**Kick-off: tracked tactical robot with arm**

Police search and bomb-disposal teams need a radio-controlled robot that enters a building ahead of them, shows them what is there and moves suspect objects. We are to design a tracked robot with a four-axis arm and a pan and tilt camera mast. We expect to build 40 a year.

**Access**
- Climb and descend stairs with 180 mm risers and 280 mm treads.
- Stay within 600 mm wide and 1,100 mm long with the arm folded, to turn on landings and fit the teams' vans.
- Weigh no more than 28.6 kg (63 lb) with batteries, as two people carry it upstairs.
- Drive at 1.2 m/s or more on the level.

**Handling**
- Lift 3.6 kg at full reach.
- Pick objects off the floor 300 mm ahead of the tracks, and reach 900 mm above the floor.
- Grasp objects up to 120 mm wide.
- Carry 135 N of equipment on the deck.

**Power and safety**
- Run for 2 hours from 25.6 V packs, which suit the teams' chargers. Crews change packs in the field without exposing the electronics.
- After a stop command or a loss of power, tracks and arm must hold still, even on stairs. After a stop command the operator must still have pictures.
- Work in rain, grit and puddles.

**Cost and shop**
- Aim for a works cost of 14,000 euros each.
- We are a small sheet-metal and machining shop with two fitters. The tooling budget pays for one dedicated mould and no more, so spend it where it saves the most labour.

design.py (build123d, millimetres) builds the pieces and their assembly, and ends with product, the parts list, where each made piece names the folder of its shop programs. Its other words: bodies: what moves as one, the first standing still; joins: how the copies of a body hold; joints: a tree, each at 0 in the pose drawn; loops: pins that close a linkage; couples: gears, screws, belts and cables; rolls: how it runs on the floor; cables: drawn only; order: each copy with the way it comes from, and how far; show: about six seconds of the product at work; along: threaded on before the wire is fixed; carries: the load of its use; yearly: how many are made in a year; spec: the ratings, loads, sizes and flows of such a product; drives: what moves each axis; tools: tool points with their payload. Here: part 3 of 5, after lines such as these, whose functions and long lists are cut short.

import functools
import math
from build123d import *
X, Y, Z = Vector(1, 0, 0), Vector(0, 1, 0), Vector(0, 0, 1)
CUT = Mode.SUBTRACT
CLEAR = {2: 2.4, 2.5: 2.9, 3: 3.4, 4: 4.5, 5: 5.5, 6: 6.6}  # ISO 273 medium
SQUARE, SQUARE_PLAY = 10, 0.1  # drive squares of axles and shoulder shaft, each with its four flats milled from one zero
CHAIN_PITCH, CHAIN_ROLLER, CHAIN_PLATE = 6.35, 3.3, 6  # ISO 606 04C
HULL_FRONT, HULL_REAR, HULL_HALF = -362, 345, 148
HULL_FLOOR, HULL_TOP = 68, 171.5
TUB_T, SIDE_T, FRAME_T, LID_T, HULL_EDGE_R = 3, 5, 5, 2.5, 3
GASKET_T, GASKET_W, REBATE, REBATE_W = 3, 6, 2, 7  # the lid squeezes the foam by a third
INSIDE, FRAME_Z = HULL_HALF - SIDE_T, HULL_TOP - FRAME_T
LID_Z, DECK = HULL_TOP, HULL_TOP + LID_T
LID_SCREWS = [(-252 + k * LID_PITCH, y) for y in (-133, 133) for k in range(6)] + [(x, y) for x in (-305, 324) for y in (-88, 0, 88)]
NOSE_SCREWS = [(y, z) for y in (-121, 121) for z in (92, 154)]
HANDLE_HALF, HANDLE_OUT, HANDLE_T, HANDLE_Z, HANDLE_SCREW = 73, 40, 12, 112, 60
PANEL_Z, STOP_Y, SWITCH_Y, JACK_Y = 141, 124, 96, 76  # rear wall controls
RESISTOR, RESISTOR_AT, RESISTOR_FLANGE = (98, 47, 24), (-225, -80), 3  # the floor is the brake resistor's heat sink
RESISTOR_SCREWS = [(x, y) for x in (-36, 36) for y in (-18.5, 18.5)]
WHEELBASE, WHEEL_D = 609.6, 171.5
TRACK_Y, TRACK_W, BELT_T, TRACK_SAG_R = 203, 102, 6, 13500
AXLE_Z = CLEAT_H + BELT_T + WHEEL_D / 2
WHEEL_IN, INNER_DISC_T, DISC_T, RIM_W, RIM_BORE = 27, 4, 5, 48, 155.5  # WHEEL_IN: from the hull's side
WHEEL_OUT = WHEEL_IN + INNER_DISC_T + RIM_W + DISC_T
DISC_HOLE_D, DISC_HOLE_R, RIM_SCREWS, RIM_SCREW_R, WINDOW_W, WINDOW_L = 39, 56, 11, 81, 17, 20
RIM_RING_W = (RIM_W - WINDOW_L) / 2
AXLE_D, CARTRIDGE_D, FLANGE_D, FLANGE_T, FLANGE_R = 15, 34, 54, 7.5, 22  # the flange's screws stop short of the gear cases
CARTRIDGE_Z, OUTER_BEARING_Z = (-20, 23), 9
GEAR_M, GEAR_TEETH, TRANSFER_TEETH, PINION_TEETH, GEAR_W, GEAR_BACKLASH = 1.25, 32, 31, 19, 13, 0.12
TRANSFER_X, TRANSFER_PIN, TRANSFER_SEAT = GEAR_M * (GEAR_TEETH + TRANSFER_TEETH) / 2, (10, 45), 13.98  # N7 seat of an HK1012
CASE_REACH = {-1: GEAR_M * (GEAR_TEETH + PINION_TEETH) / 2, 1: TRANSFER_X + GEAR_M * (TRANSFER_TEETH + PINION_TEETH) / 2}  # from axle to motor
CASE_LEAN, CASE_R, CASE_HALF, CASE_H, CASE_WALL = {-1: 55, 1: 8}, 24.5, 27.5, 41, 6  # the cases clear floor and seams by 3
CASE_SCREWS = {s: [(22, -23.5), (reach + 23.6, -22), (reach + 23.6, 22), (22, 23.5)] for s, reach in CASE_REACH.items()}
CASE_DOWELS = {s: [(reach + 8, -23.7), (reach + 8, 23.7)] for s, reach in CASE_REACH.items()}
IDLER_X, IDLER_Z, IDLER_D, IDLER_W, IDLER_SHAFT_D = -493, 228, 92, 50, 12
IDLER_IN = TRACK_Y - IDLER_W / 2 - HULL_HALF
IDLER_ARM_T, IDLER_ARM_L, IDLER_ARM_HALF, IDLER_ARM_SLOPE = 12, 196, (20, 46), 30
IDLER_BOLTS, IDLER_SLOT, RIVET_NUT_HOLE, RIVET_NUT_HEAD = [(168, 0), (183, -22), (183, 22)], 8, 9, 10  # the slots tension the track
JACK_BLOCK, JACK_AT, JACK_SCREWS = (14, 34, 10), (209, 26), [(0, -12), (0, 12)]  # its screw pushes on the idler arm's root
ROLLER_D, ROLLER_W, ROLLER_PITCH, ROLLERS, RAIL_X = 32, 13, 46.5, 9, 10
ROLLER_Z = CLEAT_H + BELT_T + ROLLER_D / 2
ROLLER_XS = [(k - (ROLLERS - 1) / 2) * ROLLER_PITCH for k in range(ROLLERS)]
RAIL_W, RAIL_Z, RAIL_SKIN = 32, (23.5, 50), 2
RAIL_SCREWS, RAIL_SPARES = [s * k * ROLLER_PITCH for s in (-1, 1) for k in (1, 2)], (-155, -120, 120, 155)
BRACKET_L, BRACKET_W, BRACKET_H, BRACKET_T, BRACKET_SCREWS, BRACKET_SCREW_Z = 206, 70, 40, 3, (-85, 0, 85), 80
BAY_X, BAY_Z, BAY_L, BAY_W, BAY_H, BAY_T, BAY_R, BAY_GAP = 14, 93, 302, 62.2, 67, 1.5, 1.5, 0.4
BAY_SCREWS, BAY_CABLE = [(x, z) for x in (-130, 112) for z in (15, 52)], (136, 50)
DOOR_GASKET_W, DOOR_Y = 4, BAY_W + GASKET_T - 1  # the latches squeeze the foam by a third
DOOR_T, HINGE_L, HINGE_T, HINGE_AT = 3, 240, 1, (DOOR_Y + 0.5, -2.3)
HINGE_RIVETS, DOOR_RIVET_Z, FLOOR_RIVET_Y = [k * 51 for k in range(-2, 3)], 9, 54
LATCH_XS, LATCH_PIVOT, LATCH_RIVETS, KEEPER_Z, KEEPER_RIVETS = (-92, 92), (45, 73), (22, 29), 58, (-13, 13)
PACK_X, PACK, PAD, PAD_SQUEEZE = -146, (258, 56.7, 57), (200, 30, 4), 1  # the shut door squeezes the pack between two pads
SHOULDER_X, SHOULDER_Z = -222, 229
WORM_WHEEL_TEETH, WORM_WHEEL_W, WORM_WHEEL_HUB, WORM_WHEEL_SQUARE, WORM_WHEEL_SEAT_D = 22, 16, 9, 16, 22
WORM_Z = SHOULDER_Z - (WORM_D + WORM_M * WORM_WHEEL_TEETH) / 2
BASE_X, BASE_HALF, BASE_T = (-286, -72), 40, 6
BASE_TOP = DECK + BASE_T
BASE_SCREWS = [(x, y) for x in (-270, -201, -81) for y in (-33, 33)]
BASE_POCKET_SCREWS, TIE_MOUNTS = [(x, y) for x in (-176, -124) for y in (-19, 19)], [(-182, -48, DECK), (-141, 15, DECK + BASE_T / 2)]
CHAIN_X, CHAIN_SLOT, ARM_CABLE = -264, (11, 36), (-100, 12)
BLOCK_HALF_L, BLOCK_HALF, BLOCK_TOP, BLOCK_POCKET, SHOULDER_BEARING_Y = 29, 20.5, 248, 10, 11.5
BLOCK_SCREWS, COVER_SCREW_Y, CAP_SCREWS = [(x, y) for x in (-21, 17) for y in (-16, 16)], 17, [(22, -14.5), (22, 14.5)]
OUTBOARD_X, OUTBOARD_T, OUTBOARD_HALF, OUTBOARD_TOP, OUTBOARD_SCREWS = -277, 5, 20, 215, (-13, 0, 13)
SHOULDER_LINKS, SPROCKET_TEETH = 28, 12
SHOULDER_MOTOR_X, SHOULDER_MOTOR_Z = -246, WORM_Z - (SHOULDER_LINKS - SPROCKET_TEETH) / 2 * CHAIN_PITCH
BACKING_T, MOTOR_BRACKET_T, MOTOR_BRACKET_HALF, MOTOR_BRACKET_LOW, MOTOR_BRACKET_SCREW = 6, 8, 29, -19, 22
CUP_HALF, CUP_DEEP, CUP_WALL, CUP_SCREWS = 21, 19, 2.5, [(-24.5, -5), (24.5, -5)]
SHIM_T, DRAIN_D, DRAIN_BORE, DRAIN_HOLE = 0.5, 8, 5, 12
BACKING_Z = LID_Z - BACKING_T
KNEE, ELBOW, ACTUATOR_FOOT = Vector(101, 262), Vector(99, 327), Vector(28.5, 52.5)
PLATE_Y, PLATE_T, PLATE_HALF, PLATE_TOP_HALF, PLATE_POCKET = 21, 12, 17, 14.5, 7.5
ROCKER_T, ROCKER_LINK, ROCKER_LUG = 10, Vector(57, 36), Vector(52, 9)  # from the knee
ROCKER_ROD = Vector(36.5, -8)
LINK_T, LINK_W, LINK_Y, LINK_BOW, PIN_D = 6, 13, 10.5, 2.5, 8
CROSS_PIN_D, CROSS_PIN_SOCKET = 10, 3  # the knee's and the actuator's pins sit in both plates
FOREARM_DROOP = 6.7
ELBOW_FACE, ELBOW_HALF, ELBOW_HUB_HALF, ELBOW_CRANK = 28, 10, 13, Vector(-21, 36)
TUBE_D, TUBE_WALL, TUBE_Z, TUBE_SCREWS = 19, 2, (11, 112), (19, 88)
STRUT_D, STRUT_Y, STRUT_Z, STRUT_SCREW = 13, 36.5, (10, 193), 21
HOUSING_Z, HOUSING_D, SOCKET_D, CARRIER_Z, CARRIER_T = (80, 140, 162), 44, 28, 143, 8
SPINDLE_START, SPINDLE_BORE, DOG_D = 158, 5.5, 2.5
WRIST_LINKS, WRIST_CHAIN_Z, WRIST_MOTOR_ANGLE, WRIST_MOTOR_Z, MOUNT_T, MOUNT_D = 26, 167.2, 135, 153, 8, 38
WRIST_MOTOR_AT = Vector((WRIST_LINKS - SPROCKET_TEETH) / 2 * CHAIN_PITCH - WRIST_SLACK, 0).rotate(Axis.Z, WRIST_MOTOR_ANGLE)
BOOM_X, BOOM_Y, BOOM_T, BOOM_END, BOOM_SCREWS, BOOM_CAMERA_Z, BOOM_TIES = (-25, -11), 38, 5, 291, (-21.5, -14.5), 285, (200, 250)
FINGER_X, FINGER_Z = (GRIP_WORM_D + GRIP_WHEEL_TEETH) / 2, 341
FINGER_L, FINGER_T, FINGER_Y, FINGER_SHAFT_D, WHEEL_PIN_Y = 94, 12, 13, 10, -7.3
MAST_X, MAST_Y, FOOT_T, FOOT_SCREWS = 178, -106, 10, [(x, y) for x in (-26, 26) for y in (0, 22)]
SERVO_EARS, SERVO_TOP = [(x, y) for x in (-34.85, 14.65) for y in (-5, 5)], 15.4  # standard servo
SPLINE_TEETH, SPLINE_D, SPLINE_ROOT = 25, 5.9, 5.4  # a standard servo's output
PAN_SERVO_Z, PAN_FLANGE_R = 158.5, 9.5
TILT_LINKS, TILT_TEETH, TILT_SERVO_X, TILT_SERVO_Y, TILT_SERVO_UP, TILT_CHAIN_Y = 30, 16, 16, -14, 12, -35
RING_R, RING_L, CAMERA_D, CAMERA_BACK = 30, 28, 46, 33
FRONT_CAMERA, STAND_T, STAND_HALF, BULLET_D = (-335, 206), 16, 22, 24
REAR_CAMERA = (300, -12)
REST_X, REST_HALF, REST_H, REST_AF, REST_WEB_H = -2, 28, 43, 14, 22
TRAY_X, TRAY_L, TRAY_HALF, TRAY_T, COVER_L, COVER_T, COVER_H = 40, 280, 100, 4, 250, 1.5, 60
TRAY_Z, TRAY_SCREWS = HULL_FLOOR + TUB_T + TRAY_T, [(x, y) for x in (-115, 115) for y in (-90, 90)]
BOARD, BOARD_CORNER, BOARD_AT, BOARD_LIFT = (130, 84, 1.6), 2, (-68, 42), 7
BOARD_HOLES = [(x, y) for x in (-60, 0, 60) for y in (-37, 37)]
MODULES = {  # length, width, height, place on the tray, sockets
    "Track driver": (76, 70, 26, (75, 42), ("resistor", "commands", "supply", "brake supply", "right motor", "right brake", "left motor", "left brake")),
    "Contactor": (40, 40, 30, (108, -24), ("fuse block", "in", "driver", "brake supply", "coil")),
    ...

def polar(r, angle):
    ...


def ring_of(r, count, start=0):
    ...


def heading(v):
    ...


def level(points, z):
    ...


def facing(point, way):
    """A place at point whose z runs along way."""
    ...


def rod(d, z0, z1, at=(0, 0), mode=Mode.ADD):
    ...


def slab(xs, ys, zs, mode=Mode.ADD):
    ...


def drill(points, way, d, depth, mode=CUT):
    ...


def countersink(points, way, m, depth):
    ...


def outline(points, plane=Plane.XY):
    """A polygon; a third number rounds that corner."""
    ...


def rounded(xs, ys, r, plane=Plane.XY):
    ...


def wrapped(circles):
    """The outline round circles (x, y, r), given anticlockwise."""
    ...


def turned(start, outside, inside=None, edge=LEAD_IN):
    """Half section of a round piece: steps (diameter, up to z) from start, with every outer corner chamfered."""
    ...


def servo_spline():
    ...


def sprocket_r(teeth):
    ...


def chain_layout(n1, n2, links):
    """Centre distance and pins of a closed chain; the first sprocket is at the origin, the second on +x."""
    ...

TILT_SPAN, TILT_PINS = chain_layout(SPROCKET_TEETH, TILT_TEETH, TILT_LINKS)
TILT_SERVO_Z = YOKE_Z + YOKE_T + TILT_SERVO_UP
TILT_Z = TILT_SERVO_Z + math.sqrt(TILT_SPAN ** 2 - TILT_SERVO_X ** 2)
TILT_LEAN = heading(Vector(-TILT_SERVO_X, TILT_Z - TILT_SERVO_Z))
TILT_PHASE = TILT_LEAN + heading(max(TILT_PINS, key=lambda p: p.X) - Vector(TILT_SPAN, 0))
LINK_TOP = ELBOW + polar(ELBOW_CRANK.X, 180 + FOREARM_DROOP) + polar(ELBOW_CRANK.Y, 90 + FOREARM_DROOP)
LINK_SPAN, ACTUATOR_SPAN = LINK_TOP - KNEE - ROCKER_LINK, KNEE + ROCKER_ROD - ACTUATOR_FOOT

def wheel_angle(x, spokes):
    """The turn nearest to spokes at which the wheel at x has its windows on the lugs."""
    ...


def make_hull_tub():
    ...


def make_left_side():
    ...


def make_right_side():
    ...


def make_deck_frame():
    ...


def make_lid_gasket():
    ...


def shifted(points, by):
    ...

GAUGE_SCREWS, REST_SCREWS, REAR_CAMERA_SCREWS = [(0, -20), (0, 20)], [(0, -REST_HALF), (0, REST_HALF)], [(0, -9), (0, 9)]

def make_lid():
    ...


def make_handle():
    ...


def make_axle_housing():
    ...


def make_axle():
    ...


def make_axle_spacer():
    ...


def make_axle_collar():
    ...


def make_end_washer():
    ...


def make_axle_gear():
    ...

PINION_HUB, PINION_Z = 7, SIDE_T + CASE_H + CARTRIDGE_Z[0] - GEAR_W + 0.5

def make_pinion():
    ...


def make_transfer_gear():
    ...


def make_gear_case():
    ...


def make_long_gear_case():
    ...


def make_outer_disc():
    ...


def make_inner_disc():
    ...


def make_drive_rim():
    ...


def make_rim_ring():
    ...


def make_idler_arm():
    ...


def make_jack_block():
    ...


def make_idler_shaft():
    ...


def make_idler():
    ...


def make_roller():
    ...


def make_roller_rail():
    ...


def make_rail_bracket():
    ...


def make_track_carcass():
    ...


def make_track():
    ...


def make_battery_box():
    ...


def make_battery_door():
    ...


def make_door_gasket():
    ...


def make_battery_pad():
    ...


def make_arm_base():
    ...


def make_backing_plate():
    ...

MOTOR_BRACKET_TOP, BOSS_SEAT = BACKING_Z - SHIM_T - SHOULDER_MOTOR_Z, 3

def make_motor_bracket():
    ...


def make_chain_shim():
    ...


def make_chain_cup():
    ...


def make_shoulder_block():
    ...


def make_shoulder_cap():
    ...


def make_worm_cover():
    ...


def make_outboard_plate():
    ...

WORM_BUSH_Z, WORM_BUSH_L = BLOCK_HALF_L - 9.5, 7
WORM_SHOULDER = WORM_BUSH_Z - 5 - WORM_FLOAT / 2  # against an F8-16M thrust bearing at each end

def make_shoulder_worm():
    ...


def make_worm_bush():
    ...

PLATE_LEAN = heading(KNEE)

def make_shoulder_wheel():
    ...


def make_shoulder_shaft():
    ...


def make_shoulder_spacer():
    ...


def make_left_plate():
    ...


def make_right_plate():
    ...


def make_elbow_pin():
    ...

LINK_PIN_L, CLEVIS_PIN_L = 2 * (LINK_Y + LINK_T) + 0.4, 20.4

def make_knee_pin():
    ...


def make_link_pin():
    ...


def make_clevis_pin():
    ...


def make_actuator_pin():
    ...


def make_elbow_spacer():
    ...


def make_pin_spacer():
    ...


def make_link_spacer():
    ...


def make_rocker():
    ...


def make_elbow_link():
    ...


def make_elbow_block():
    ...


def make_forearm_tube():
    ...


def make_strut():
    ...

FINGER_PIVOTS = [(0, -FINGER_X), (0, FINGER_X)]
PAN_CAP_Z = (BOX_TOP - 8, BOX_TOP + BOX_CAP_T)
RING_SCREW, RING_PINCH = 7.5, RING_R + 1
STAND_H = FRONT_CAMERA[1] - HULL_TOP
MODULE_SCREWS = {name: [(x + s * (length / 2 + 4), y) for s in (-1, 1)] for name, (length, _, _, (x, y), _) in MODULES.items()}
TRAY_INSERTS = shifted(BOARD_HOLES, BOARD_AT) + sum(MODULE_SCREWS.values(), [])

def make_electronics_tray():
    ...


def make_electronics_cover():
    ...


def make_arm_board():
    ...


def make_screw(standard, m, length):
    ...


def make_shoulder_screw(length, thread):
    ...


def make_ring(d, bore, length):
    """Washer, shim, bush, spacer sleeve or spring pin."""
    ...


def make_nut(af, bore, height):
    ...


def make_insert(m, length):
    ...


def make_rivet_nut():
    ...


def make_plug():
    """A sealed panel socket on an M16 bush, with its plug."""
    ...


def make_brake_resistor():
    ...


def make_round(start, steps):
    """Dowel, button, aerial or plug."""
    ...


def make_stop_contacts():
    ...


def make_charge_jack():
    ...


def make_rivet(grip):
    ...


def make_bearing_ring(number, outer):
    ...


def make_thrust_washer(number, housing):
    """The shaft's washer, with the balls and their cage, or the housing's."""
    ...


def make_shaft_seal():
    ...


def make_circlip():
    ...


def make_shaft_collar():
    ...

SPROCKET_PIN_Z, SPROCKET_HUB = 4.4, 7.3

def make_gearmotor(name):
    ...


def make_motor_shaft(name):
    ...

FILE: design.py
def sprocket_blank(teeth, phase=0):
    r = sprocket_r(teeth)
    with BuildSketch() as blank:
        Circle(r + 1.4)
        with PolarLocations(r, teeth, phase):
            Circle(CHAIN_ROLLER / 2 + 0.08, mode=CUT)
            Polygon((0, -1.73), (2, -2.6), (2, 2.6), (0, 1.73), align=None, mode=CUT)
    return blank.sketch


def make_sprocket(bore, cross_hole):
    with BuildPart() as sprocket:
        extrude(sprocket_blank(SPROCKET_TEETH), 1.4, both=True)
        rod(16, 0, SPROCKET_HUB)
        rod(bore, -2, SPROCKET_HUB, mode=CUT)
        drill([(-8, 0, SPROCKET_PIN_Z)], X, cross_hole, 16)
    return sprocket.part


TILT_SPLINE = TILT_SERVO_Y - TILT_CHAIN_Y - SERVO_TOP


def make_servo_sprocket():
    with BuildPart() as sprocket:  # on a 25-tooth servo spline
        extrude(sprocket_blank(SPROCKET_TEETH, heading(TILT_PINS[0])), 1.4, both=True)
        rod(12, -TILT_SPLINE - 3.4, 0)
        rod(SPLINE_D, -TILT_SPLINE - 3.4, -TILT_SPLINE, mode=CUT)
        rod(CLEAR[3], -10, 2, mode=CUT)
    return sprocket.part


def make_tilt_sprocket():
    with BuildPart() as sprocket:
        extrude(sprocket_blank(TILT_TEETH, TILT_PHASE), 1.4, both=True)
        rod(23, RING_R + TILT_CHAIN_Y, 0)
        rod(6.05, -10, 2, mode=CUT)
        countersink([(x, 0, 1.4) for x in (-RING_SCREW, RING_SCREW)], -Z, 3, 10)
    return sprocket.part


def make_chain(teeth, links):
    pins = chain_layout(SPROCKET_TEETH, teeth, links)[1]
    pitches = [Location((a + b) / 2, (0, 0, heading(b - a))) for a, b in zip(pins, pins[1:] + pins[:1])]
    with BuildPart() as chain:
        for links_of_a_kind, z0, z1 in ((pitches[::2], 1.55, 2.4), (pitches[1::2], 2.45, 3.2)):
            with BuildSketch(Plane.XY.offset(z0), Plane.XY.offset(-z1)):
                with Locations(*links_of_a_kind):
                    SlotCenterToCenter(CHAIN_PITCH, CHAIN_PLATE)
            extrude(amount=z1 - z0)
        with Locations(*pins):
            Cylinder(CHAIN_ROLLER / 2, 3.2)
            Cylinder(1.15, 7.9)
    return chain.part


def make_servo_case():
    with BuildPart() as case:
        extrude(rounded((-30.3, 10.1), (-10, 10), 1, Plane.XY.offset(-26.7)), 36.7)
        extrude(rounded((-37.35, 17.15), (-10, 10), 1.6), 2.5)
        rod(13, 10, 11.6)
        rod(6.3, 9.6, 11.6, mode=CUT)
        drill(level(SERVO_EARS, 0), Z, 4.4, 2.5)
    return case.part


def make_servo_output():
    with BuildPart() as output:
        extrude(outline(servo_spline(), Plane.XY.offset(9.6)), SERVO_TOP - 9.6)
        rod(3, SERVO_TOP - 4.8, SERVO_TOP, mode=CUT)
    return output.part


def make_actuator_body():
    with BuildPart() as body:  # z runs up the rod, y along the pins; a 32 mm gear motor fills the thick part, the ball screw the rest
        revolve(turned(10, [(32, 106), (25, 170)], [(0, 105), (12.1, 170)], 1))
        drill([(0, -ROCKER_T / 2, 0)], Y, 18, ROCKER_T, Mode.ADD)
        slab((-9, 9), (-ROCKER_T / 2, ROCKER_T / 2), (0, 10))
        drill([(0, -ROCKER_T / 2, 0)], Y, CROSS_PIN_D, ROCKER_T)
    return body.part


def make_actuator_rod():
    with BuildPart() as push:  # its origin lies in the clevis
        rod(12, -84, -18)
        drill([(0, -10, 0)], Y, 14, 20, Mode.ADD)
        slab((-7, 7), (-10, 10), (-19, 0))
        slab((-8, 8), (-ROCKER_T / 2 - 0.2, ROCKER_T / 2 + 0.2), (-14, 8), CUT)
        drill([(0, -10, 0)], Y, PIN_D, 20)
    return push.part


def make_slip_ring_stator():
    with BuildPart() as stator:
        revolve(turned(CARRIER_Z - 10, [(12.4, CARRIER_Z + CARRIER_T), (20, CARRIER_Z + CARRIER_T + 1.5)], [(0, CARRIER_Z), (SPINDLE_BORE + 0.1, CARRIER_Z + CARRIER_T + 1.5)]))
    return stator.part


def make_zoom_camera():
    with BuildPart() as camera:
        r = CAMERA_D / 2
        revolve(outline([(0, -CAMERA_BACK), (r, -CAMERA_BACK, 10), (r, 17), (25, 17), (25, 21), (26, 22), (26, 40, 1.5), (22.5, 40), (20, 33), (9, 33), (9, 35), (6, 35), (5, 33.5), (0, 34)], Plane.XZ))
        with Locations(*level(ring_of(15, 12), 33)):  # infrared lamps
            Cylinder(2, 2)
    return camera.part


def make_bullet_camera():
    with BuildPart() as camera:
        revolve(turned(-18, [(BULLET_D, 12), (BULLET_D + 1, 24)], [(0, 22), (19, 24)], 0.8))
        rod(8, 22, 23)
    return camera.part


BOOM_CAMERA_UP = 13


def make_boom_camera():
    with BuildPart() as camera:
        revolve(turned(-11, [(17, -6), (20, 5), (17, 11)], [(0, 10), (11, 11)], 1.5))
        slab((-5, 5), (-BOOM_CAMERA_UP, -6), (-5, 5))
        drill([(0, -BOOM_CAMERA_UP, 0)], Y, 3, 6)
    return camera.part


def make_cable_tie(inside):
    with BuildPart() as tie:
        extrude(wrapped([(x, y, r + 1) for x, y, r in inside]), 1.5, both=True)
        extrude(wrapped(inside), 1.5, both=True, mode=CUT)
    return tie.part


def make_plate_tie(x):
    half = PLATE_HALF - (PLATE_HALF - PLATE_TOP_HALF) * (x + 10) / (KNEE.length + 10)
    return make_cable_tie([(-half, 0, 0.05), (-half, -PLATE_T, 0.05), (0, -PLATE_T - 4.2, 4.2), (half, -PLATE_T, 0.05), (half, 0, 0.05)])


def make_boom_tie():
    half = (BOOM_X[1] - BOOM_X[0]) / 2
    return make_cable_tie([(-half, 0, 0.05), (half, 0, 0.05), (half, BOOM_T, 0.05), (0, BOOM_T + 1.6, 1.6), (-half, BOOM_T, 0.05)])


SADDLE_HALF, SADDLE_ROOF, SADDLE_H = 3, 2.5, 4


def make_tie_mount():
    with BuildPart() as mount:  # self-adhesive
        extrude(rounded((-7, 7), (-7, 7), 1.5), 1)
        slab((-4.5, 4.5), (-SADDLE_HALF, SADDLE_HALF), (0, SADDLE_H))
        slab((-1.7, 1.7), (-SADDLE_HALF, SADDLE_HALF), (1, SADDLE_ROOF), CUT)
    return mount.part


def make_saddle_tie(r):
    """A tie through a mount's saddle and round cables of radius r."""
    half = SADDLE_HALF
    return make_cable_tie([(-half, SADDLE_ROOF, 0.05), (half, SADDLE_ROOF, 0.05), *[(half, SADDLE_H, 0.05)] * (r < half), (0, SADDLE_H + r, r), *[(-half, SADDLE_H, 0.05)] * (r < half)])


def hinge_leaf(moving):
    y, z = HINGE_AT
    joints = [-HINGE_L / 2 + k * HINGE_L / 7 for k in range(8)]
    with BuildPart() as leaf:
        slab((-HINGE_L / 2, HINGE_L / 2), *(((DOOR_Y, DOOR_Y + HINGE_T), (z, 15)) if moving else ((48, y), (-HINGE_T, 0))))
        drill([(-HINGE_L / 2, y, z)], X, 4, HINGE_L, Mode.ADD)
        for a, b in zip(joints[not moving::2], joints[(not moving) + 1::2]):
            slab((a - 0.1, b + 0.1), (y - 2.3, y + 2.3), (z - 2.3, z + 2.3), CUT)
        drill([(-HINGE_L / 2, y, z)], X, *((2.1, HINGE_L) if moving else (2, HINGE_L, Mode.ADD)))
        drill([(x, DOOR_Y, DOOR_RIVET_Z) if moving else (x, FLOOR_RIVET_Y, 0) for x in HINGE_RIVETS], Y if moving else -Z, 3.1, HINGE_T)
    return leaf.part


KEEPER_BAR = Vector(DOOR_Y + DOOR_T + 3.5, KEEPER_Z)


def make_latch_base():
    y, z = LATCH_PIVOT
    with BuildPart() as base:
        slab((-8, 8), (18, y + 5), (BAY_H, BAY_H + 1.5))
        slab((-4, 4), (y - 3, y + 3), (BAY_H, z))
        drill([(-4, y, z)], X, 6, 8, Mode.ADD)
        drill([(-4, y, z)], X, 2.6, 8)
        drill([(0, k, BAY_H) for k in LATCH_RIVETS], Z, 3.1, 1.5)
    return base.part


def make_latch_lever():
    (y, z), hook = LATCH_PIVOT, KEEPER_BAR + polar(3.5, -38)
    with BuildPart() as lever:  # lever and bail are drawn as one, without the bail's own pivot that takes the bought latch over centre
        drill([(-9.4, y, z)], X, 2.5, 18.8, Mode.ADD)
        slab((-6, 6), (y - 10, y + 14), (z + 3.3, z + 4.5))
        for s in (-1, 1):
            slab((s * 4.2, s * 6), (y - 2, y + 2), (z - 1.5, z + 4))
            for a, b in (((y, z), (y + 27, z - 3)), ((y + 27, z - 3), tuple(hook)[:2])):  # the bail
                extrude(Plane.YZ.offset(s * 8.5) * wrapped([(*a, 1), (*b, 1)]), 0.9, both=True)
        drill([(-9.4, hook.X, hook.Y)], X, 2, 18.8, Mode.ADD)
    return lever.part


def make_latch_keeper():
    face = DOOR_Y + DOOR_T
    with BuildPart() as keeper:
        slab((-18, 18), (face, face + 1), (KEEPER_Z - 6, KEEPER_Z + 6))
        slab((-7, 7), (face, KEEPER_BAR.X), (KEEPER_Z - 1, KEEPER_Z + 2))
        drill([(-7, KEEPER_BAR.X, KEEPER_Z)], X, 5, 14, Mode.ADD)
        drill([(x, face, KEEPER_Z) for x in KEEPER_RIVETS], Y, 3.1, 1)
    return keeper.part


def make_battery_pack():
    with BuildPart() as pack:
        extrude(rounded((0, PACK[1]), (0, PACK[2]), 3, Plane.YZ), PACK[0])
    return pack.part


def module_sockets(name):
    length, width, height, _, sockets = MODULES[name]
    return {socket: Vector(((k + 0.5) / len(sockets) - 0.5) * length, width / 2 - 4.5, height - 1) for k, socket in enumerate(sockets)}


def make_module(name):
    length, width, height, _, sockets = MODULES[name]
    with BuildPart() as module:
        extrude(rounded((-length / 2 - 8, length / 2 + 8), (-8, 8), 2), 2)
        extrude(rounded((-length / 2, length / 2), (-width / 2, width / 2), 2), height)
        slab((-length / 2, length / 2), (width / 2 - 9, width / 2), (height - 6, height), CUT)
        with Locations(*module_sockets(name).values()):  # keyed sockets
            Box(length / len(sockets) - 1.5, 7, 6, align=(Align.CENTER, Align.CENTER, Align.MAX))
        drill([(s * (length / 2 + 4), 0, 0) for s in (-1, 1)], Z, CLEAR[3], 2)
    return module.part


def make_grommet(hole, bore, wall):
    with BuildPart() as grommet:
        revolve(turned(-wall - 1, [(hole + 0.3, 0), (hole + 4, 1.5)], [(bore, 1.5)]))
    return grommet.part


def make_gauge():
    with BuildPart() as gauge:
        extrude(rounded((-13, 13), (-25, 25), 2), 4.5)
        with Locations((9, 0, 4.5)):
            with GridLocations(1, 4, 1, 8):
                Cylinder(1.4, 2)
        drill(level(GAUGE_SCREWS, 0), Z, 3, 4.5)
    return gauge.part


# ================================================================ where things stand
LEFT, RIGHT = Rot(90, 0, 0), Rot(-90, 0, 0)  # z points out of that side
FLIP = Rot(180, 0, 0)


def up(z, turn=0):
    return Location((0, 0, z), (0, 0, turn))


def on(frame, points, way):
    """Places in a frame with their z along way: for a screw, the side of its head."""
    return [frame * facing(p, way) for p in points]


def outward(x, z, s):
    return Pos(x, s * HULL_HALF, z) * (LEFT if s < 0 else RIGHT)


def arm(point, y=0, turn=0):
    return Pos(SHOULDER_X + point[0], y, SHOULDER_Z + point[1]) * LEFT * Rot(0, 0, turn)


def xz(v):
    return v.X, v.Y


def in_mesh(turn, teeth, others):
    """The turn of a gear with others teeth that stands on +x of one with teeth."""
    return 180 + 180 / others - turn * teeth / others


WORLD = Location()
CORNERS = [(-WHEELBASE / 2, -1, 68), (WHEELBASE / 2, -1, 15), (-WHEELBASE / 2, 1, 20), (WHEELBASE / 2, 1, 45)]  # x, side, the spokes' angle
WHEEL_TURNS = [-s * wheel_angle(x, spokes) for x, s, spokes in CORNERS]
HUBS = [outward(x, AXLE_Z, s) for x, s, _ in CORNERS]
WHEELS = [hub * up(0, turn) for hub, turn in zip(HUBS, WHEEL_TURNS)]
DRIVEN, FREE = (1, 3), (0, 2)  # the tracks wrap the rear wheels by 175 degrees, with 5 lugs in mesh
CASE_TURNS = {s: 180 + s * lean for s, lean in CASE_LEAN.items()}
CASES = {s: HUBS[k] * up(-SIDE_T - CASE_H, CASE_TURNS[s]) for s, k in zip((-1, 1), DRIVEN)}
TRACK_MOTORS = [case * Pos(CASE_REACH[s], 0, 0) for s, case in CASES.items()]
TRANSFER, TRANSFER_Z = CASES[1] * Pos(TRANSFER_X, 0, 0), CASE_WALL + 7.1
TRANSFER_TURN = in_mesh(WHEEL_TURNS[DRIVEN[1]] - CASE_TURNS[1], GEAR_TEETH, TRANSFER_TEETH)
PINIONS = [TRACK_MOTORS[0] * up(0, in_mesh(WHEEL_TURNS[DRIVEN[0]] - CASE_TURNS[-1], GEAR_TEETH, PINION_TEETH)),
           TRACK_MOTORS[1] * up(0, in_mesh(TRANSFER_TURN, TRANSFER_TEETH, PINION_TEETH))]
IDLERS = [outward(IDLER_X, IDLER_Z, s) * up(0, s * IDLER_ARM_SLOPE) for s in (-1, 1)]
JACKS = [idler * Pos(JACK_AT[0], -s * JACK_AT[1], 0) for idler, s in zip(IDLERS, (-1, 1))]
TRACKS = [Pos(0, s * TRACK_Y, 0) * LEFT for s in (-1, 1)]

RAILS = [Pos(RAIL_X, s * TRACK_Y, ROLLER_Z) for s in (-1, 1)]
BRACKETS = [Location((RAIL_X, s * HULL_HALF, RAIL_Z[1]), (0, 0, 90 - 90 * s)) for s in (-1, 1)]
ROLLER_PLACES = [p for rail in RAILS for s in (-1, 1) for p in on(rail, [(x, s * RAIL_W / 2, 0) for x in ROLLER_XS], s * Y)]
BAYS = [Location((BAY_X, s * HULL_HALF, BAY_Z), (0, 0, 90 - 90 * s)) for s in (-1, 1)]
LATCHES = [bay * Pos(x, 0, 0) for bay in BAYS for x in LATCH_XS]
PACK_PLUGS = [bay * facing((BAY_CABLE[0], BAY_T, BAY_CABLE[1]), Y) for bay in BAYS]
TRAY, RESISTOR_PLACE = Pos(TRAY_X, 0, TRAY_Z), Pos(*RESISTOR_AT, HULL_FLOOR + TUB_T)
PANEL = {y: facing((HULL_REAR, y, PANEL_Z), X) for y in (STOP_Y, SWITCH_Y, JACK_Y)}

SHOULDER = Pos(SHOULDER_X, 0, SHOULDER_Z)
FORWARD, BACKWARD = [Location(Plane(origin=(0, 0, 0), x_dir=Z, z_dir=way)) for way in (-X, X)]
UPRIGHT = Location(Plane(origin=(0, 0, 0), x_dir=-Y, z_dir=-X))  # y up, z forward
WORM = Pos(SHOULDER_X, 0, WORM_Z) * FORWARD
SHOULDER_MOTOR = Pos(SHOULDER_MOTOR_X, 0, SHOULDER_MOTOR_Z)
SHOULDER_SPROCKETS = [Pos(CHAIN_X, 0, z) * BACKWARD for z in (SHOULDER_MOTOR_Z, WORM_Z)]
OUTBOARD = Pos(OUTBOARD_X, 0, WORM_Z) * UPRIGHT
COVER = Pos(SHOULDER_X + BLOCK_HALF_L, 0, WORM_Z) * Rot(0, 0, 180) * UPRIGHT
UPPER_ARM = arm((0, 0), 0, PLATE_LEAN)
ACTUATOR = arm(xz(ACTUATOR_FOOT), 0, heading(ACTUATOR_SPAN)) * Location(Plane(origin=(0, 0, 0), x_dir=Y, z_dir=X))
PIN_PLACES = [arm(xz(p)) for p in (LINK_TOP, KNEE + ROCKER_LINK)]
CLEVIS = arm(xz(KNEE + ROCKER_ROD))
PLATE_TIES = {"Lower tie": 45, "Middle tie": 150, "Upper tie": 245}
TIE_PLACES = {name: UPPER_ARM * Location(Plane(origin=(x, 0, -PLATE_Y), x_dir=Y, z_dir=X)) for name, x in PLATE_TIES.items()}

ALONG, ABOVE = Vector(-1, 0, 0).rotate(Axis.Y, -FOREARM_DROOP), Vector(0, 0, 1).rotate(Axis.Y, -FOREARM_DROOP)
FOREARM = Location(Plane(origin=arm(xz(ELBOW)).position, x_dir=-Y, z_dir=ALONG))
FLAT = Location(Plane(origin=(0, 0, 0), x_dir=Z, z_dir=Y))  # in the forearm: x along it, z up
WRIST_MOTOR = FOREARM * Location(WRIST_MOTOR_AT, (0, 0, WRIST_MOTOR_ANGLE))
WRIST_SPROCKETS = [FOREARM * up(WRIST_CHAIN_Z, WRIST_MOTOR_ANGLE), WRIST_MOTOR * up(WRIST_CHAIN_Z)]
BOOM = FOREARM * Pos(sum(BOOM_X) / 2, BOOM_Y, 0)
GRIPPER = FOREARM * up(FINGER_Z) * FLAT
FINGERS = [GRIPPER * Pos(x, y, 0) for x, y in FINGER_PIVOTS]
FINGER_PLACES = [pivot * up(FINGER_Y + FINGER_T / 2) * turn for pivot, turn in zip(FINGERS, (FLIP, WORLD))]

MAST = Pos(MAST_X, MAST_Y, DECK)
PAN_SERVO = MAST * up(PAN_SERVO_Z, 90)
TILT_SERVO = MAST * Pos(TILT_SERVO_X, TILT_SERVO_Y, TILT_SERVO_Z) * LEFT
TILT_CHAIN = MAST * Pos(TILT_SERVO_X, TILT_CHAIN_Y, TILT_SERVO_Z) * LEFT * up(0, TILT_LEAN)
TILT_SPROCKET = MAST * Pos(0, TILT_CHAIN_Y, TILT_Z) * LEFT
CAMERA = MAST * up(TILT_Z) * FORWARD
STANDS = [Pos(FRONT_CAMERA[0], 0, FRONT_CAMERA[1]) * UPRIGHT, Location((*REAR_CAMERA, DECK + STAND_H), (0, 0, 180)) * UPRIGHT]
REST = Pos(REST_X, 0, DECK)

SCREWS = {  # name: standard, thread, length
    "Nose screw": ("ISO7380", 3, 4), "Handle screw": ("ISO7380", 6, 12), "Lid screw": ("ISO7380", 4, 8), "Housing screw": ("ISO4762", 4, 12),
    "Axle screw": ("ISO7380", 6, 12), "Track motor screw": ("ISO10642", 5, 14), "Case screw": ("ISO7380", 4, 16), "Pinion screw": ("ISO7380", 5, 10),
    "Rim screw": ("ISO4762", 3, 55), "Tension bolt": ("ISO4762", 6, 30), "Rail screw": ("ISO7380", 5, 12), "Bracket screw": ("ISO7380", 5, 8),
    "Spare screw": ("ISO7380", 4, 6), "Jack block screw": ("ISO7380", 5, 16), "Push screw": ("ISO4762", 5, 25), "Resistor screw": ("ISO7380", 4, 6), "Pocket screw": ("ISO10642", 3, 6),
    "Bay screw": ("ISO7380", 4, 8), "Tray screw": ("ISO7380", 4, 16), "Cover screw": ("ISO7380", 4, 8), "Module screw": ("ISO7380", 3, 5), "Board screw": ("ISO7380", 3, 12),
    "Base screw": ("ISO7380", 4, 16), "Block screw": ("ISO10642", 5, 14), "Motor bracket screw": ("ISO10642", 4, 16), "Shoulder motor screw": ("ISO7380", 4, 14),
    "Cup screw": ("ISO7380", 3, 10), "Worm cover screw": ("ISO7380", 4, 12), "Outboard screw": ("ISO7380", 3, 12), "Cap screw": ("ISO10642", 3, 16),
    "Shoulder end screw": ("ISO7380", 6, 12), "Plate set screw": ("ISO4026", 4, 12), "Knee screw": ("ISO7380", 5, 16), "Pin screw": ("ISO7380", 5, 8), "Lug screw": ("ISO7380", 5, 8),
    "Clamp screw": ("ISO7380", 3, 5), "Mount screw": ("ISO4762", 3, 6), "Finger screw": ("ISO4762", 4, 12),
    "Tube screw": ("ISO7380", 4, 30), "Socket screw": ("ISO7380", 4, 30), "Strut screw": ("ISO7380", 4, 25), "Strut lock screw": ("ISO4762", 3, 22), "Carrier screw": ("ISO7380", 3, 14),
    "Pinch screw": ("ISO4762", 4, 16), "Post screw": ("ISO4762", 3, 40), "Barrel screw": ("ISO7380", 3, 5), "Retainer screw": ("ISO7380", 3, 8),
    "Wrist motor screw": ("ISO10642", 3, 12), "Boom screw": ("ISO7380", 3, 10), "Grip motor screw": ("ISO4762", 2, 6), "Spindle screw": ("ISO10642", 3, 12),
    "Gripper screw": ("ISO4762", 3, 8), "Gripper lid screw": ("ISO10642", 3, 8), "Worm set screw": ("ISO4026", 3, 3), "Foot screw": ("ISO7380", 4, 10),
    "Mast screw": ("ISO10642", 4, 18), "Box screw": ("ISO4762", 3, 12), "Pan cap screw": ("ISO7380", 2.5, 8), "Pan servo screw": ("ISO4762", 3, 20),
    "Yoke screw": ("ISO10642", 3, 12), "Servo post screw": ("ISO10642", 3, 12), "Tilt servo screw": ("ISO7380", 3, 8),
    "Spline screw": ("ISO7380", 3, 10), "Yoke arm screw": ("ISO7380", 2.5, 10), "Tilt sprocket screw": ("ISO10642", 3, 12), "Ring screw": ("ISO4762", 3, 16),
    "Front stand screw": ("ISO7380", 4, 12), "Rear stand screw": ("ISO7380", 4, 10), "Camera cap screw": ("ISO4762", 4, 12), "Rest screw": ("ISO7380", 5, 12), "Deck screw": ("ISO7380", 3, 8)}


def screws(name, places):
    return [place * make_screw(*SCREWS[name]) for place in places]


def each(piece, places):
    return [place * piece for place in places]


AXLE_BEARINGS = [hub * up(z) for hub in HUBS for z in (OUTER_BEARING_Z, CARTRIDGE_Z[0])]
IDLER_BEARINGS = [idler * up(IDLER_IN + z) for idler in IDLERS for z in (0, IDLER_W - 5)]
SHOULDER_BEARINGS = [p for s in (-1, 1) for p in on(SHOULDER, [(0, s * SHOULDER_BEARING_Y, 0)], s * Y)]
PAN_BEARINGS = [MAST * up(z) for z in (PAN_CAP_Z[1] - 5, PAN_CAP_Z[0])]


def both_ends(frame, half):
    return [frame * up(half), frame * FLIP * up(half)]


if __name__ == "__main__":
    assembly = Compound(children=[
        WORLD * make_hull_tub(),  # Hull tub-1
        Pos(0, -INSIDE, 0) * LEFT * make_left_side(),  # Left side-1
        Pos(0, HULL_HALF, 0) * LEFT * make_right_side(),  # Right side-1
        up(FRAME_Z) * make_deck_frame(),  # Deck frame-1
        up(HULL_TOP - REBATE) * make_lid_gasket(),  # Lid gasket-1
        up(LID_Z) * make_lid(),  # Lid-1
        *screws("Lid screw", on(WORLD, level(LID_SCREWS, DECK), Z)),  # Lid screw
        *screws("Nose screw", on(WORLD, [(HULL_FRONT, y, z) for y, z in NOSE_SCREWS], -X)),  # Nose screw
        Pos(HULL_REAR, 0, HANDLE_Z - HANDLE_T / 2) * make_handle(),  # Handle-1
        *screws("Handle screw", on(WORLD, [(HULL_REAR - TUB_T, s * HANDLE_SCREW, HANDLE_Z) for s in (-1, 1)], -X)),  # Handle screw
        PANEL[STOP_Y] * make_round(-14, [(12, -9.5), (16, 0), (20, 5), (14, 13), (30, 27)]),  # Stop button-1
        PANEL[STOP_Y] * up(-TUB_T - 4) * make_ring(20, 16, 4),  # Stop button nut-1
        PANEL[STOP_Y] * make_stop_contacts(),  # Stop contacts-1
        PANEL[SWITCH_Y] * make_round(-18, [(10.5, -12), (12, 0), (14, 1.5), (9, 1.8)]),  # Main switch-1
        PANEL[SWITCH_Y] * up(-TUB_T - 3) * make_nut(14, 12, 3),  # Main switch nut-1
        PANEL[JACK_Y] * make_charge_jack(),  # Charge jack-1
        PANEL[JACK_Y] * up(-TUB_T - 4.3) * make_nut(14, 12, 4.3),  # Charge jack nut-1
        PANEL[JACK_Y] * up(2) * make_round(-6, [(7.4, 0), (14, 2.5)]),  # Jack cap-1

        *each(make_axle_housing(), HUBS),  # Axle housing
        *screws("Housing screw", [p for hub in HUBS for p in on(hub, level(ring_of(FLANGE_R, 4, 45), FLANGE_T), Z)]),  # Housing screw
        *each(make_bearing_ring(6902, True), AXLE_BEARINGS),  # Axle bearing outer
        *each(make_bearing_ring(6902, False), AXLE_BEARINGS),  # Axle bearing inner
        *each(make_shaft_seal(), [hub * up(OUTER_BEARING_Z + 7) for hub in HUBS]),  # Axle seal
        *each(make_axle(), WHEELS),  # Axle
        *each(make_axle_spacer(), [wheel * up(CARTRIDGE_Z[0] + 7) for wheel in WHEELS]),  # Axle spacer
        *each(make_axle_gear(), [WHEELS[k] * up(CARTRIDGE_Z[0] - GEAR_W) for k in DRIVEN]),  # Axle gear
        *each(make_axle_collar(), [WHEELS[k] * up(CARTRIDGE_Z[0] - GEAR_W) for k in FREE]),  # Axle collar
        *each(make_end_washer(), [p for wheel in WHEELS for p in (wheel * FLIP * up(GEAR_W - CARTRIDGE_Z[0]), wheel * up(WHEEL_OUT))] + both_ends(UPPER_ARM, PLATE_Y + PLATE_T) + [p * up(PINION_Z + GEAR_W) for p in PINIONS]),  # End washer
        *screws("Axle screw", [p * up(2) for wheel in WHEELS for p in (wheel * FLIP * up(GEAR_W - CARTRIDGE_Z[0]), wheel * up(WHEEL_OUT))]),  # Axle screw
        CASES[-1] * make_gear_case(),  # Gear case-1
        CASES[1] * make_long_gear_case(),  # Long gear case-1
        *each(make_round(0, [(3, 12)]), [p for s, case in CASES.items() for p in on(case, level(CASE_DOWELS[s], CASE_H - 7), Z)]),  # Case dowel
        *screws("Case screw", [p for s, case in CASES.items() for p in on(case, level(CASE_SCREWS[s], CASE_H + SIDE_T), Z)]),  # Case screw
        TRANSFER * make_round(0, [TRANSFER_PIN]),  # Transfer pin-1
        TRANSFER * up(TRANSFER_Z, TRANSFER_TURN) * make_transfer_gear(),  # Transfer gear-1
        TRANSFER * up(TRANSFER_Z + 0.4) * make_ring(14, 10.04, 12),  # Transfer bearing-1
        TRANSFER * up(CASE_WALL) * make_ring(16, 10.2, 7),  # Short sleeve-1
        TRANSFER * up(CASE_H - 15) * make_ring(16, 10.2, 15),  # Long sleeve-1
        *each(make_gearmotor("Track"), TRACK_MOTORS),  # Track motor
        *each(make_motor_shaft("Track"), PINIONS),  # Track motor shaft
        *screws("Track motor screw", [p for motor in TRACK_MOTORS for p in on(motor, level(ring_of(20, 4, 45), CASE_WALL), Z)]),  # Track motor screw
        *each(make_pinion(), [p * up(PINION_Z) for p in PINIONS]),  # Pinion
        *screws("Pinion screw", [p * up(PINION_Z + GEAR_W + 2) for p in PINIONS]),  # Pinion screw

        *each(make_inner_disc(), [wheel * up(WHEEL_IN) for wheel in WHEELS]),  # Inner disc
        *each(make_drive_rim(), [wheel * up(WHEEL_IN + INNER_DISC_T) for wheel in WHEELS]),  # Drive rim
        *each(make_rim_ring(), [wheel * up(WHEEL_OUT - DISC_T - RIM_RING_W) for wheel in WHEELS]),  # Rim ring
        *each(make_outer_disc(), [wheel * up(WHEEL_OUT - DISC_T) for wheel in WHEELS]),  # Outer disc
        *screws("Rim screw", [p for wheel in WHEELS for p in on(wheel, level(ring_of(RIM_SCREW_R, RIM_SCREWS), WHEEL_OUT - 3), Z)]),  # Rim screw
        *each(make_idler_arm(), IDLERS),  # Idler arm
        *screws("Tension bolt", [p for idler in IDLERS for p in on(idler, level(IDLER_BOLTS, IDLER_ARM_T + 1.6), Z)]),  # Tension bolt
        *each(make_ring(12, 6.4, 1.6), [p for idler in IDLERS for p in on(idler, level(IDLER_BOLTS, IDLER_ARM_T), Z)]),  # Tension washer
        *each(make_rivet_nut(), [p for idler in IDLERS for p in on(idler, level(IDLER_BOLTS, 0), Z)]),  # Tension nut
        *each(make_jack_block(), JACKS),  # Jack block
        *screws("Jack block screw", [p for jack in JACKS for p in on(jack, level(JACK_SCREWS, JACK_BLOCK[2]), Z)]),  # Jack block screw
        *screws("Push screw", [jack * facing((IDLER_ARM_L + SCREWS["Push screw"][2] - JACK_AT[0], 0, JACK_BLOCK[2] / 2), X) for jack in JACKS]),  # Push screw
        *each(make_idler_shaft(), IDLERS),  # Idler shaft
        *each(make_idler(), [idler * up(IDLER_IN, 15) for idler in IDLERS]),  # Idler
        *each(make_bearing_ring(6801, True), IDLER_BEARINGS),  # Idler bearing outer
        *each(make_bearing_ring(6801, False), IDLER_BEARINGS),  # Idler bearing inner
        *each(make_ring(14.8, 12.1, 1), [idler * up(IDLER_IN + IDLER_W) for idler in IDLERS]),  # Idler shim
        *each(make_shaft_collar(), [p for idler in IDLERS for p in (idler * FLIP, idler * up(IDLER_IN + IDLER_W + 1, 45))]),  # Shaft collar
        *each(make_rail_bracket(), BRACKETS),  # Rail bracket
        *screws("Bracket screw", [p for bracket in BRACKETS for p in on(bracket, [(x, BRACKET_T, BRACKET_SCREW_Z - RAIL_Z[1]) for x in BRACKET_SCREWS], Y)]),  # Bracket screw
        *each(make_roller_rail(), RAILS),  # Roller rail
        *screws("Rail screw", [p for rail in RAILS for p in on(rail, [(x, 0, RAIL_Z[1] + BRACKET_T - ROLLER_Z) for x in RAIL_SCREWS], Z)]),  # Rail screw
        *screws("Spare screw", [p for rail in RAILS for p in on(rail, [(x, 0, RAIL_Z[1] - ROLLER_Z) for x in RAIL_SPARES], Z)]),  # Spare screw
        *each(make_roller(), [p * up(0.25) for p in ROLLER_PLACES]),  # Roller
        *each(make_shoulder_screw(10, 9.5), [p * up(10) for p in ROLLER_PLACES]),  # Roller screw
        *each(make_track(), TRACKS),  # Track
        *each(make_track_carcass(), TRACKS),  # Track carcass

        *each(make_battery_box(), BAYS),  # Battery box
        *screws("Bay screw", [p for bay in BAYS for p in on(bay, [(x, BAY_T, z) for x, z in BAY_SCREWS], Y)]),  # Bay screw
        *each(make_battery_door(), [bay * Pos(0, DOOR_Y + DOOR_T, 0) * LEFT for bay in BAYS]),  # Battery door
        *each(make_door_gasket(), [bay * Pos(0, DOOR_Y, 0) * LEFT for bay in BAYS]),  # Door gasket
        *each(hinge_leaf(False), BAYS),  # Hinge fixed leaf
        *each(hinge_leaf(True), BAYS),  # Hinge door leaf
        *each(make_rivet(BAY_T + HINGE_T), [p for bay in BAYS for p in on(bay, [(x, FLOOR_RIVET_Y, -HINGE_T) for x in HINGE_RIVETS], -Z)]),  # Floor rivet
        *each(make_rivet(DOOR_T), [p for bay in BAYS for p in on(bay, [(x, DOOR_Y + DOOR_T, DOOR_RIVET_Z) for x in HINGE_RIVETS], Y)]),  # Door rivet
        *each(make_latch_base(), LATCHES),  # Latch base
        *each(make_latch_lever(), LATCHES),  # Latch lever
        *each(make_latch_keeper(), LATCHES),  # Latch keeper
        *each(make_rivet(BAY_T + 1.5), [p for latch in LATCHES for p in on(latch, [(0, y, BAY_H + 1.5) for y in LATCH_RIVETS], Z)]),  # Latch rivet
        *each(make_rivet(DOOR_T + 1), [p for latch in LATCHES for p in on(latch, [(x, DOOR_Y + DOOR_T + 1, KEEPER_Z) for x in KEEPER_RIVETS], Y)]),  # Keeper rivet
        *each(make_battery_pad(), [bay * p for bay in BAYS for p in (Pos(-10, 28, BAY_T), Pos(-10, BAY_T, BAY_H / 2) * RIGHT, Pos(-10, DOOR_Y, BAY_H / 2) * LEFT)]),  # Battery pad
        *each(make_battery_pack(), [bay * Pos(PACK_X, BAY_T + PAD[2] - PAD_SQUEEZE, BAY_T + PAD[2]) for bay in BAYS]),  # Battery pack
        *each(make_plug(), PACK_PLUGS),  # Pack plug
        *each(make_nut(19, 16, 3), [plug * up(-BAY_T - SIDE_T - 3) for plug in PACK_PLUGS]),  # Pack plug nut

        TRAY * up(-TRAY_T) * make_electronics_tray(),  # Electronics tray-1
        *each(make_insert(3, 4), on(TRAY, level(TRAY_INSERTS, 0), Z)),  # Tray insert
        *screws("Tray screw", on(TRAY, level(TRAY_SCREWS, -TRAY_T - TUB_T), -Z)),  # Tray screw
        *each(make_nut(7, 4, COVER_H), on(TRAY, level(TRAY_SCREWS, 0), Z)),  # Cover pillar
        TRAY * up(COVER_H) * make_electronics_cover(),  # Electronics cover-1
        *screws("Cover screw", on(TRAY, level(TRAY_SCREWS, COVER_H + COVER_T), Z)),  # Cover screw
        TRAY * Pos(*BOARD_AT, BOARD_LIFT) * make_arm_board(),  # Arm board-1
        *each(make_ring(6, 3.2, BOARD_LIFT), on(TRAY, level(shifted(BOARD_HOLES, BOARD_AT), 0), Z)),  # Board spacer
        *screws("Board screw", on(TRAY, level(shifted(BOARD_HOLES, BOARD_AT), BOARD_LIFT + BOARD[2]), Z)),  # Board screw
        TRAY * Pos(MODULES["Track driver"][3]) * make_module("Track driver"),  # Track driver-1
        TRAY * Pos(MODULES["Contactor"][3]) * make_module("Contactor"),  # Contactor-1
        TRAY * Pos(MODULES["Pack combiner"][3]) * make_module("Pack combiner"),  # Pack combiner-1
        TRAY * Pos(MODULES["Fuse block"][3]) * make_module("Fuse block"),  # Fuse block-1
        TRAY * Pos(MODULES["Servo converter"][3]) * make_module("Servo converter"),  # Servo converter-1
        TRAY * Pos(MODULES["Receiver"][3]) * make_module("Receiver"),  # Receiver-1
        TRAY * Pos(MODULES["Video transmitter"][3]) * make_module("Video transmitter"),  # Video transmitter-1
        *screws("Module screw", on(TRAY, level(sum(MODULE_SCREWS.values(), []), 2), Z)),  # Module screw
        RESISTOR_PLACE * make_brake_resistor(),  # Brake resistor-1
        *screws("Resistor screw", on(RESISTOR_PLACE, level(RESISTOR_SCREWS, RESISTOR_FLANGE), Z)),  # Resistor screw

        up(DECK) * make_arm_base(),  # Arm base-1
        *screws("Base screw", on(WORLD, level(BASE_SCREWS, BASE_TOP), Z)),  # Base screw
        *screws("Pocket screw", on(WORLD, level(BASE_POCKET_SCREWS, DECK + BASE_T / 2), Z)),  # Pocket screw
        *each(make_tie_mount(), [Pos(p) for p in TIE_MOUNTS]),  # Tie mount
        Pos(TIE_MOUNTS[0]) * UPRIGHT * make_saddle_tie(1.6),  # Deck tie-1
        Pos(TIE_MOUNTS[1]) * UPRIGHT * make_saddle_tie(4.2),  # Base tie-1
        up(BACKING_Z) * make_backing_plate(),  # Backing plate-1
        SHOULDER_MOTOR * UPRIGHT * make_motor_bracket(),  # Motor bracket-1
        Pos(SHOULDER_MOTOR_X - MOTOR_BRACKET_T / 2, 0, BACKING_Z - SHIM_T) * make_chain_shim(),  # Chain shim-1
        *screws("Motor bracket screw", on(WORLD, [(SHOULDER_MOTOR_X - MOTOR_BRACKET_T / 2, s * MOTOR_BRACKET_SCREW, LID_Z) for s in (-1, 1)], Z)),  # Motor bracket screw
        SHOULDER_MOTOR * FORWARD * make_gearmotor("Shoulder"),  # Shoulder motor-1
        SHOULDER_MOTOR * FORWARD * make_motor_shaft("Shoulder"),  # Shoulder motor shaft-1
        *screws("Shoulder motor screw", on(SHOULDER_MOTOR * FORWARD, level(ring_of(16, 4, 45), MOTOR_BRACKET_T), Z)),  # Shoulder motor screw
        SHOULDER_MOTOR * FORWARD * up(BOSS_SEAT) * make_bearing_ring(688, True),  # Shoulder motor bearing outer-1
        SHOULDER_MOTOR * FORWARD * up(BOSS_SEAT) * make_bearing_ring(688, False),  # Shoulder motor bearing inner-1
        SHOULDER_MOTOR * UPRIGHT * up(MOTOR_BRACKET_T) * make_chain_cup(),  # Chain cup-1
        *screws("Cup screw", on(SHOULDER_MOTOR * UPRIGHT, level(CUP_SCREWS, MOTOR_BRACKET_T + 3), Z)),  # Cup screw
        Pos(CHAIN_X, 0, HULL_FLOOR + TUB_T) * make_grommet(DRAIN_HOLE, DRAIN_D - 0.2, TUB_T),  # Drain grommet-1
        *each(make_sprocket(8, 3), SHOULDER_SPROCKETS),  # Shoulder sprocket
        *each(make_ring(3, 1.8, 16), [p * facing((-8, 0, SPROCKET_PIN_Z), X) for p in SHOULDER_SPROCKETS]),  # Sprocket pin
        SHOULDER_SPROCKETS[0] * make_chain(SPROCKET_TEETH, SHOULDER_LINKS),  # Shoulder chain-1
        SHOULDER * make_shoulder_block(),  # Shoulder block-1
        *screws("Block screw", on(SHOULDER, level(BLOCK_SCREWS, DECK - SHOULDER_Z), -Z)),  # Block screw
        Pos(SHOULDER_X, 0, BLOCK_TOP) * make_shoulder_cap(),  # Shoulder cap-1
        *screws("Cap screw", on(SHOULDER, level(CAP_SCREWS, BLOCK_TOP + 10 - SHOULDER_Z), Z)),  # Cap screw
        COVER * make_worm_cover(),  # Worm cover-1
        *screws("Worm cover screw", on(COVER, [(s * COVER_SCREW_Y, 2, 4) for s in (-1, 1)], Z)),  # Worm cover screw
        OUTBOARD * make_outboard_plate(),  # Outboard plate-1
        OUTBOARD * up(OUTBOARD_T - 8) * make_ring(12, 8, 8),  # Outboard bush-1
        *screws("Outboard screw", on(OUTBOARD, [(x, DECK + BASE_T / 2 - WORM_Z, OUTBOARD_T) for x in OUTBOARD_SCREWS], Z)),  # Outboard screw
        WORM * make_shoulder_worm(),  # Shoulder worm-1
        *each(make_thrust_washer("F8-16M", False), both_ends(WORM, WORM_SHOULDER)),  # Worm thrust washer
        *each(make_thrust_washer("F8-16M", True), both_ends(WORM, WORM_BUSH_Z - 5)),  # Worm thrust race
        *each(make_worm_bush(), both_ends(WORM, WORM_BUSH_Z)),  # Worm bush
        UPPER_ARM * make_shoulder_wheel(),  # Shoulder wheel-1
        UPPER_ARM * make_shoulder_shaft(),  # Shoulder shaft-1
        *each(make_bearing_ring(6902, True), SHOULDER_BEARINGS),  # Shoulder bearing outer
        *each(make_bearing_ring(6902, False), SHOULDER_BEARINGS),  # Shoulder bearing inner
        *each(make_shoulder_spacer(), both_ends(UPPER_ARM, WORM_WHEEL_HUB) + both_ends(UPPER_ARM, PLATE_Y - 2.5)),  # Shoulder spacer

        UPPER_ARM * up(PLATE_Y) * make_left_plate(),  # Left plate-1
        UPPER_ARM * up(-PLATE_Y) * make_right_plate(),  # Right plate-1
        *screws("Shoulder end screw", both_ends(UPPER_ARM, PLATE_Y + PLATE_T + 2)),  # Shoulder end screw
        *screws("Plate set screw", on(UPPER_ARM, [(0, PLATE_HALF - SQUARE_PLAY / 2, s * (PLATE_Y + PLATE_T / 2)) for s in (1, -1)], Y)),  # Plate set screw
        arm(xz(KNEE)) * make_knee_pin(),  # Knee pin-1
        *screws("Knee screw", both_ends(arm(xz(KNEE)), PLATE_Y + PLATE_T)),  # Knee screw
        arm(xz(ACTUATOR_FOOT)) * make_actuator_pin(),  # Actuator pin-1
        *each(make_pin_spacer(), [p for pin in (KNEE, ACTUATOR_FOOT) for p in both_ends(arm(xz(pin)), ROCKER_T / 2 + 0.1)]),  # Pin spacer
        ACTUATOR * make_actuator_body(),  # Actuator body-1
        ACTUATOR * up(ACTUATOR_SPAN.length) * make_actuator_rod(),  # Actuator rod-1
        arm(xz(KNEE), ROCKER_T / 2) * make_rocker(),  # Rocker-1
        *screws("Lug screw", [arm(xz(KNEE + ROCKER_LUG), -ROCKER_T / 2)]),  # Lug screw
        CLEVIS * make_clevis_pin(),  # Clevis pin-1
        *each(make_link_pin(), PIN_PLACES),  # Link pin
        *screws("Pin screw", [p for pin in PIN_PLACES for p in both_ends(pin, LINK_PIN_L / 2)] + both_ends(CLEVIS, CLEVIS_PIN_L / 2)),  # Pin screw
        *each(make_link_spacer(), both_ends(PIN_PLACES[1], ROCKER_T / 2 + 0.1)),  # Link spacer
        *each(make_elbow_link(), [arm(xz(KNEE + ROCKER_LINK), y, heading(LINK_SPAN)) for y in (-LINK_Y, LINK_Y + LINK_T)]),  # Elbow link
        arm(xz(ELBOW)) * make_elbow_pin(),  # Elbow pin-1
        arm(xz(ELBOW)) * up(-PLATE_Y - PLATE_T - 1.05) * make_circlip(),  # Elbow circlip-1
        *each(make_elbow_spacer(), both_ends(arm(xz(ELBOW)), ELBOW_HUB_HALF + 0.1)),  # Elbow spacer
        TIE_PLACES["Lower tie"] * make_plate_tie(PLATE_TIES["Lower tie"]),  # Lower tie-1
        TIE_PLACES["Middle tie"] * make_plate_tie(PLATE_TIES["Middle tie"]),  # Middle tie-1
        TIE_PLACES["Upper tie"] * make_plate_tie(PLATE_TIES["Upper tie"]),  # Upper tie-1

        FOREARM * Location(Plane(origin=(0, 0, 0), x_dir=Z, z_dir=-X)) * make_elbow_block(),  # Elbow block-1
        *each(make_ring(14, 12, 12), both_ends(arm(xz(ELBOW)), ELBOW_HUB_HALF - 12.2)),  # Elbow bush
        FOREARM * make_forearm_tube(),  # Forearm tube-1
        *screws("Tube screw", on(FOREARM, [(ELBOW_HUB_HALF, 0, TUBE_SCREWS[0])], X)),  # Tube screw
        *screws("Socket screw", on(FOREARM, [(SOCKET_D / 2, 0, TUBE_SCREWS[1])], X)),  # Socket screw
        FOREARM * Pos(0, STRUT_Y, 0) * make_strut(),  # Strut-1
        *screws("Strut screw", on(FOREARM, [(ELBOW_HALF, STRUT_Y, STRUT_SCREW)], X)),  # Strut screw
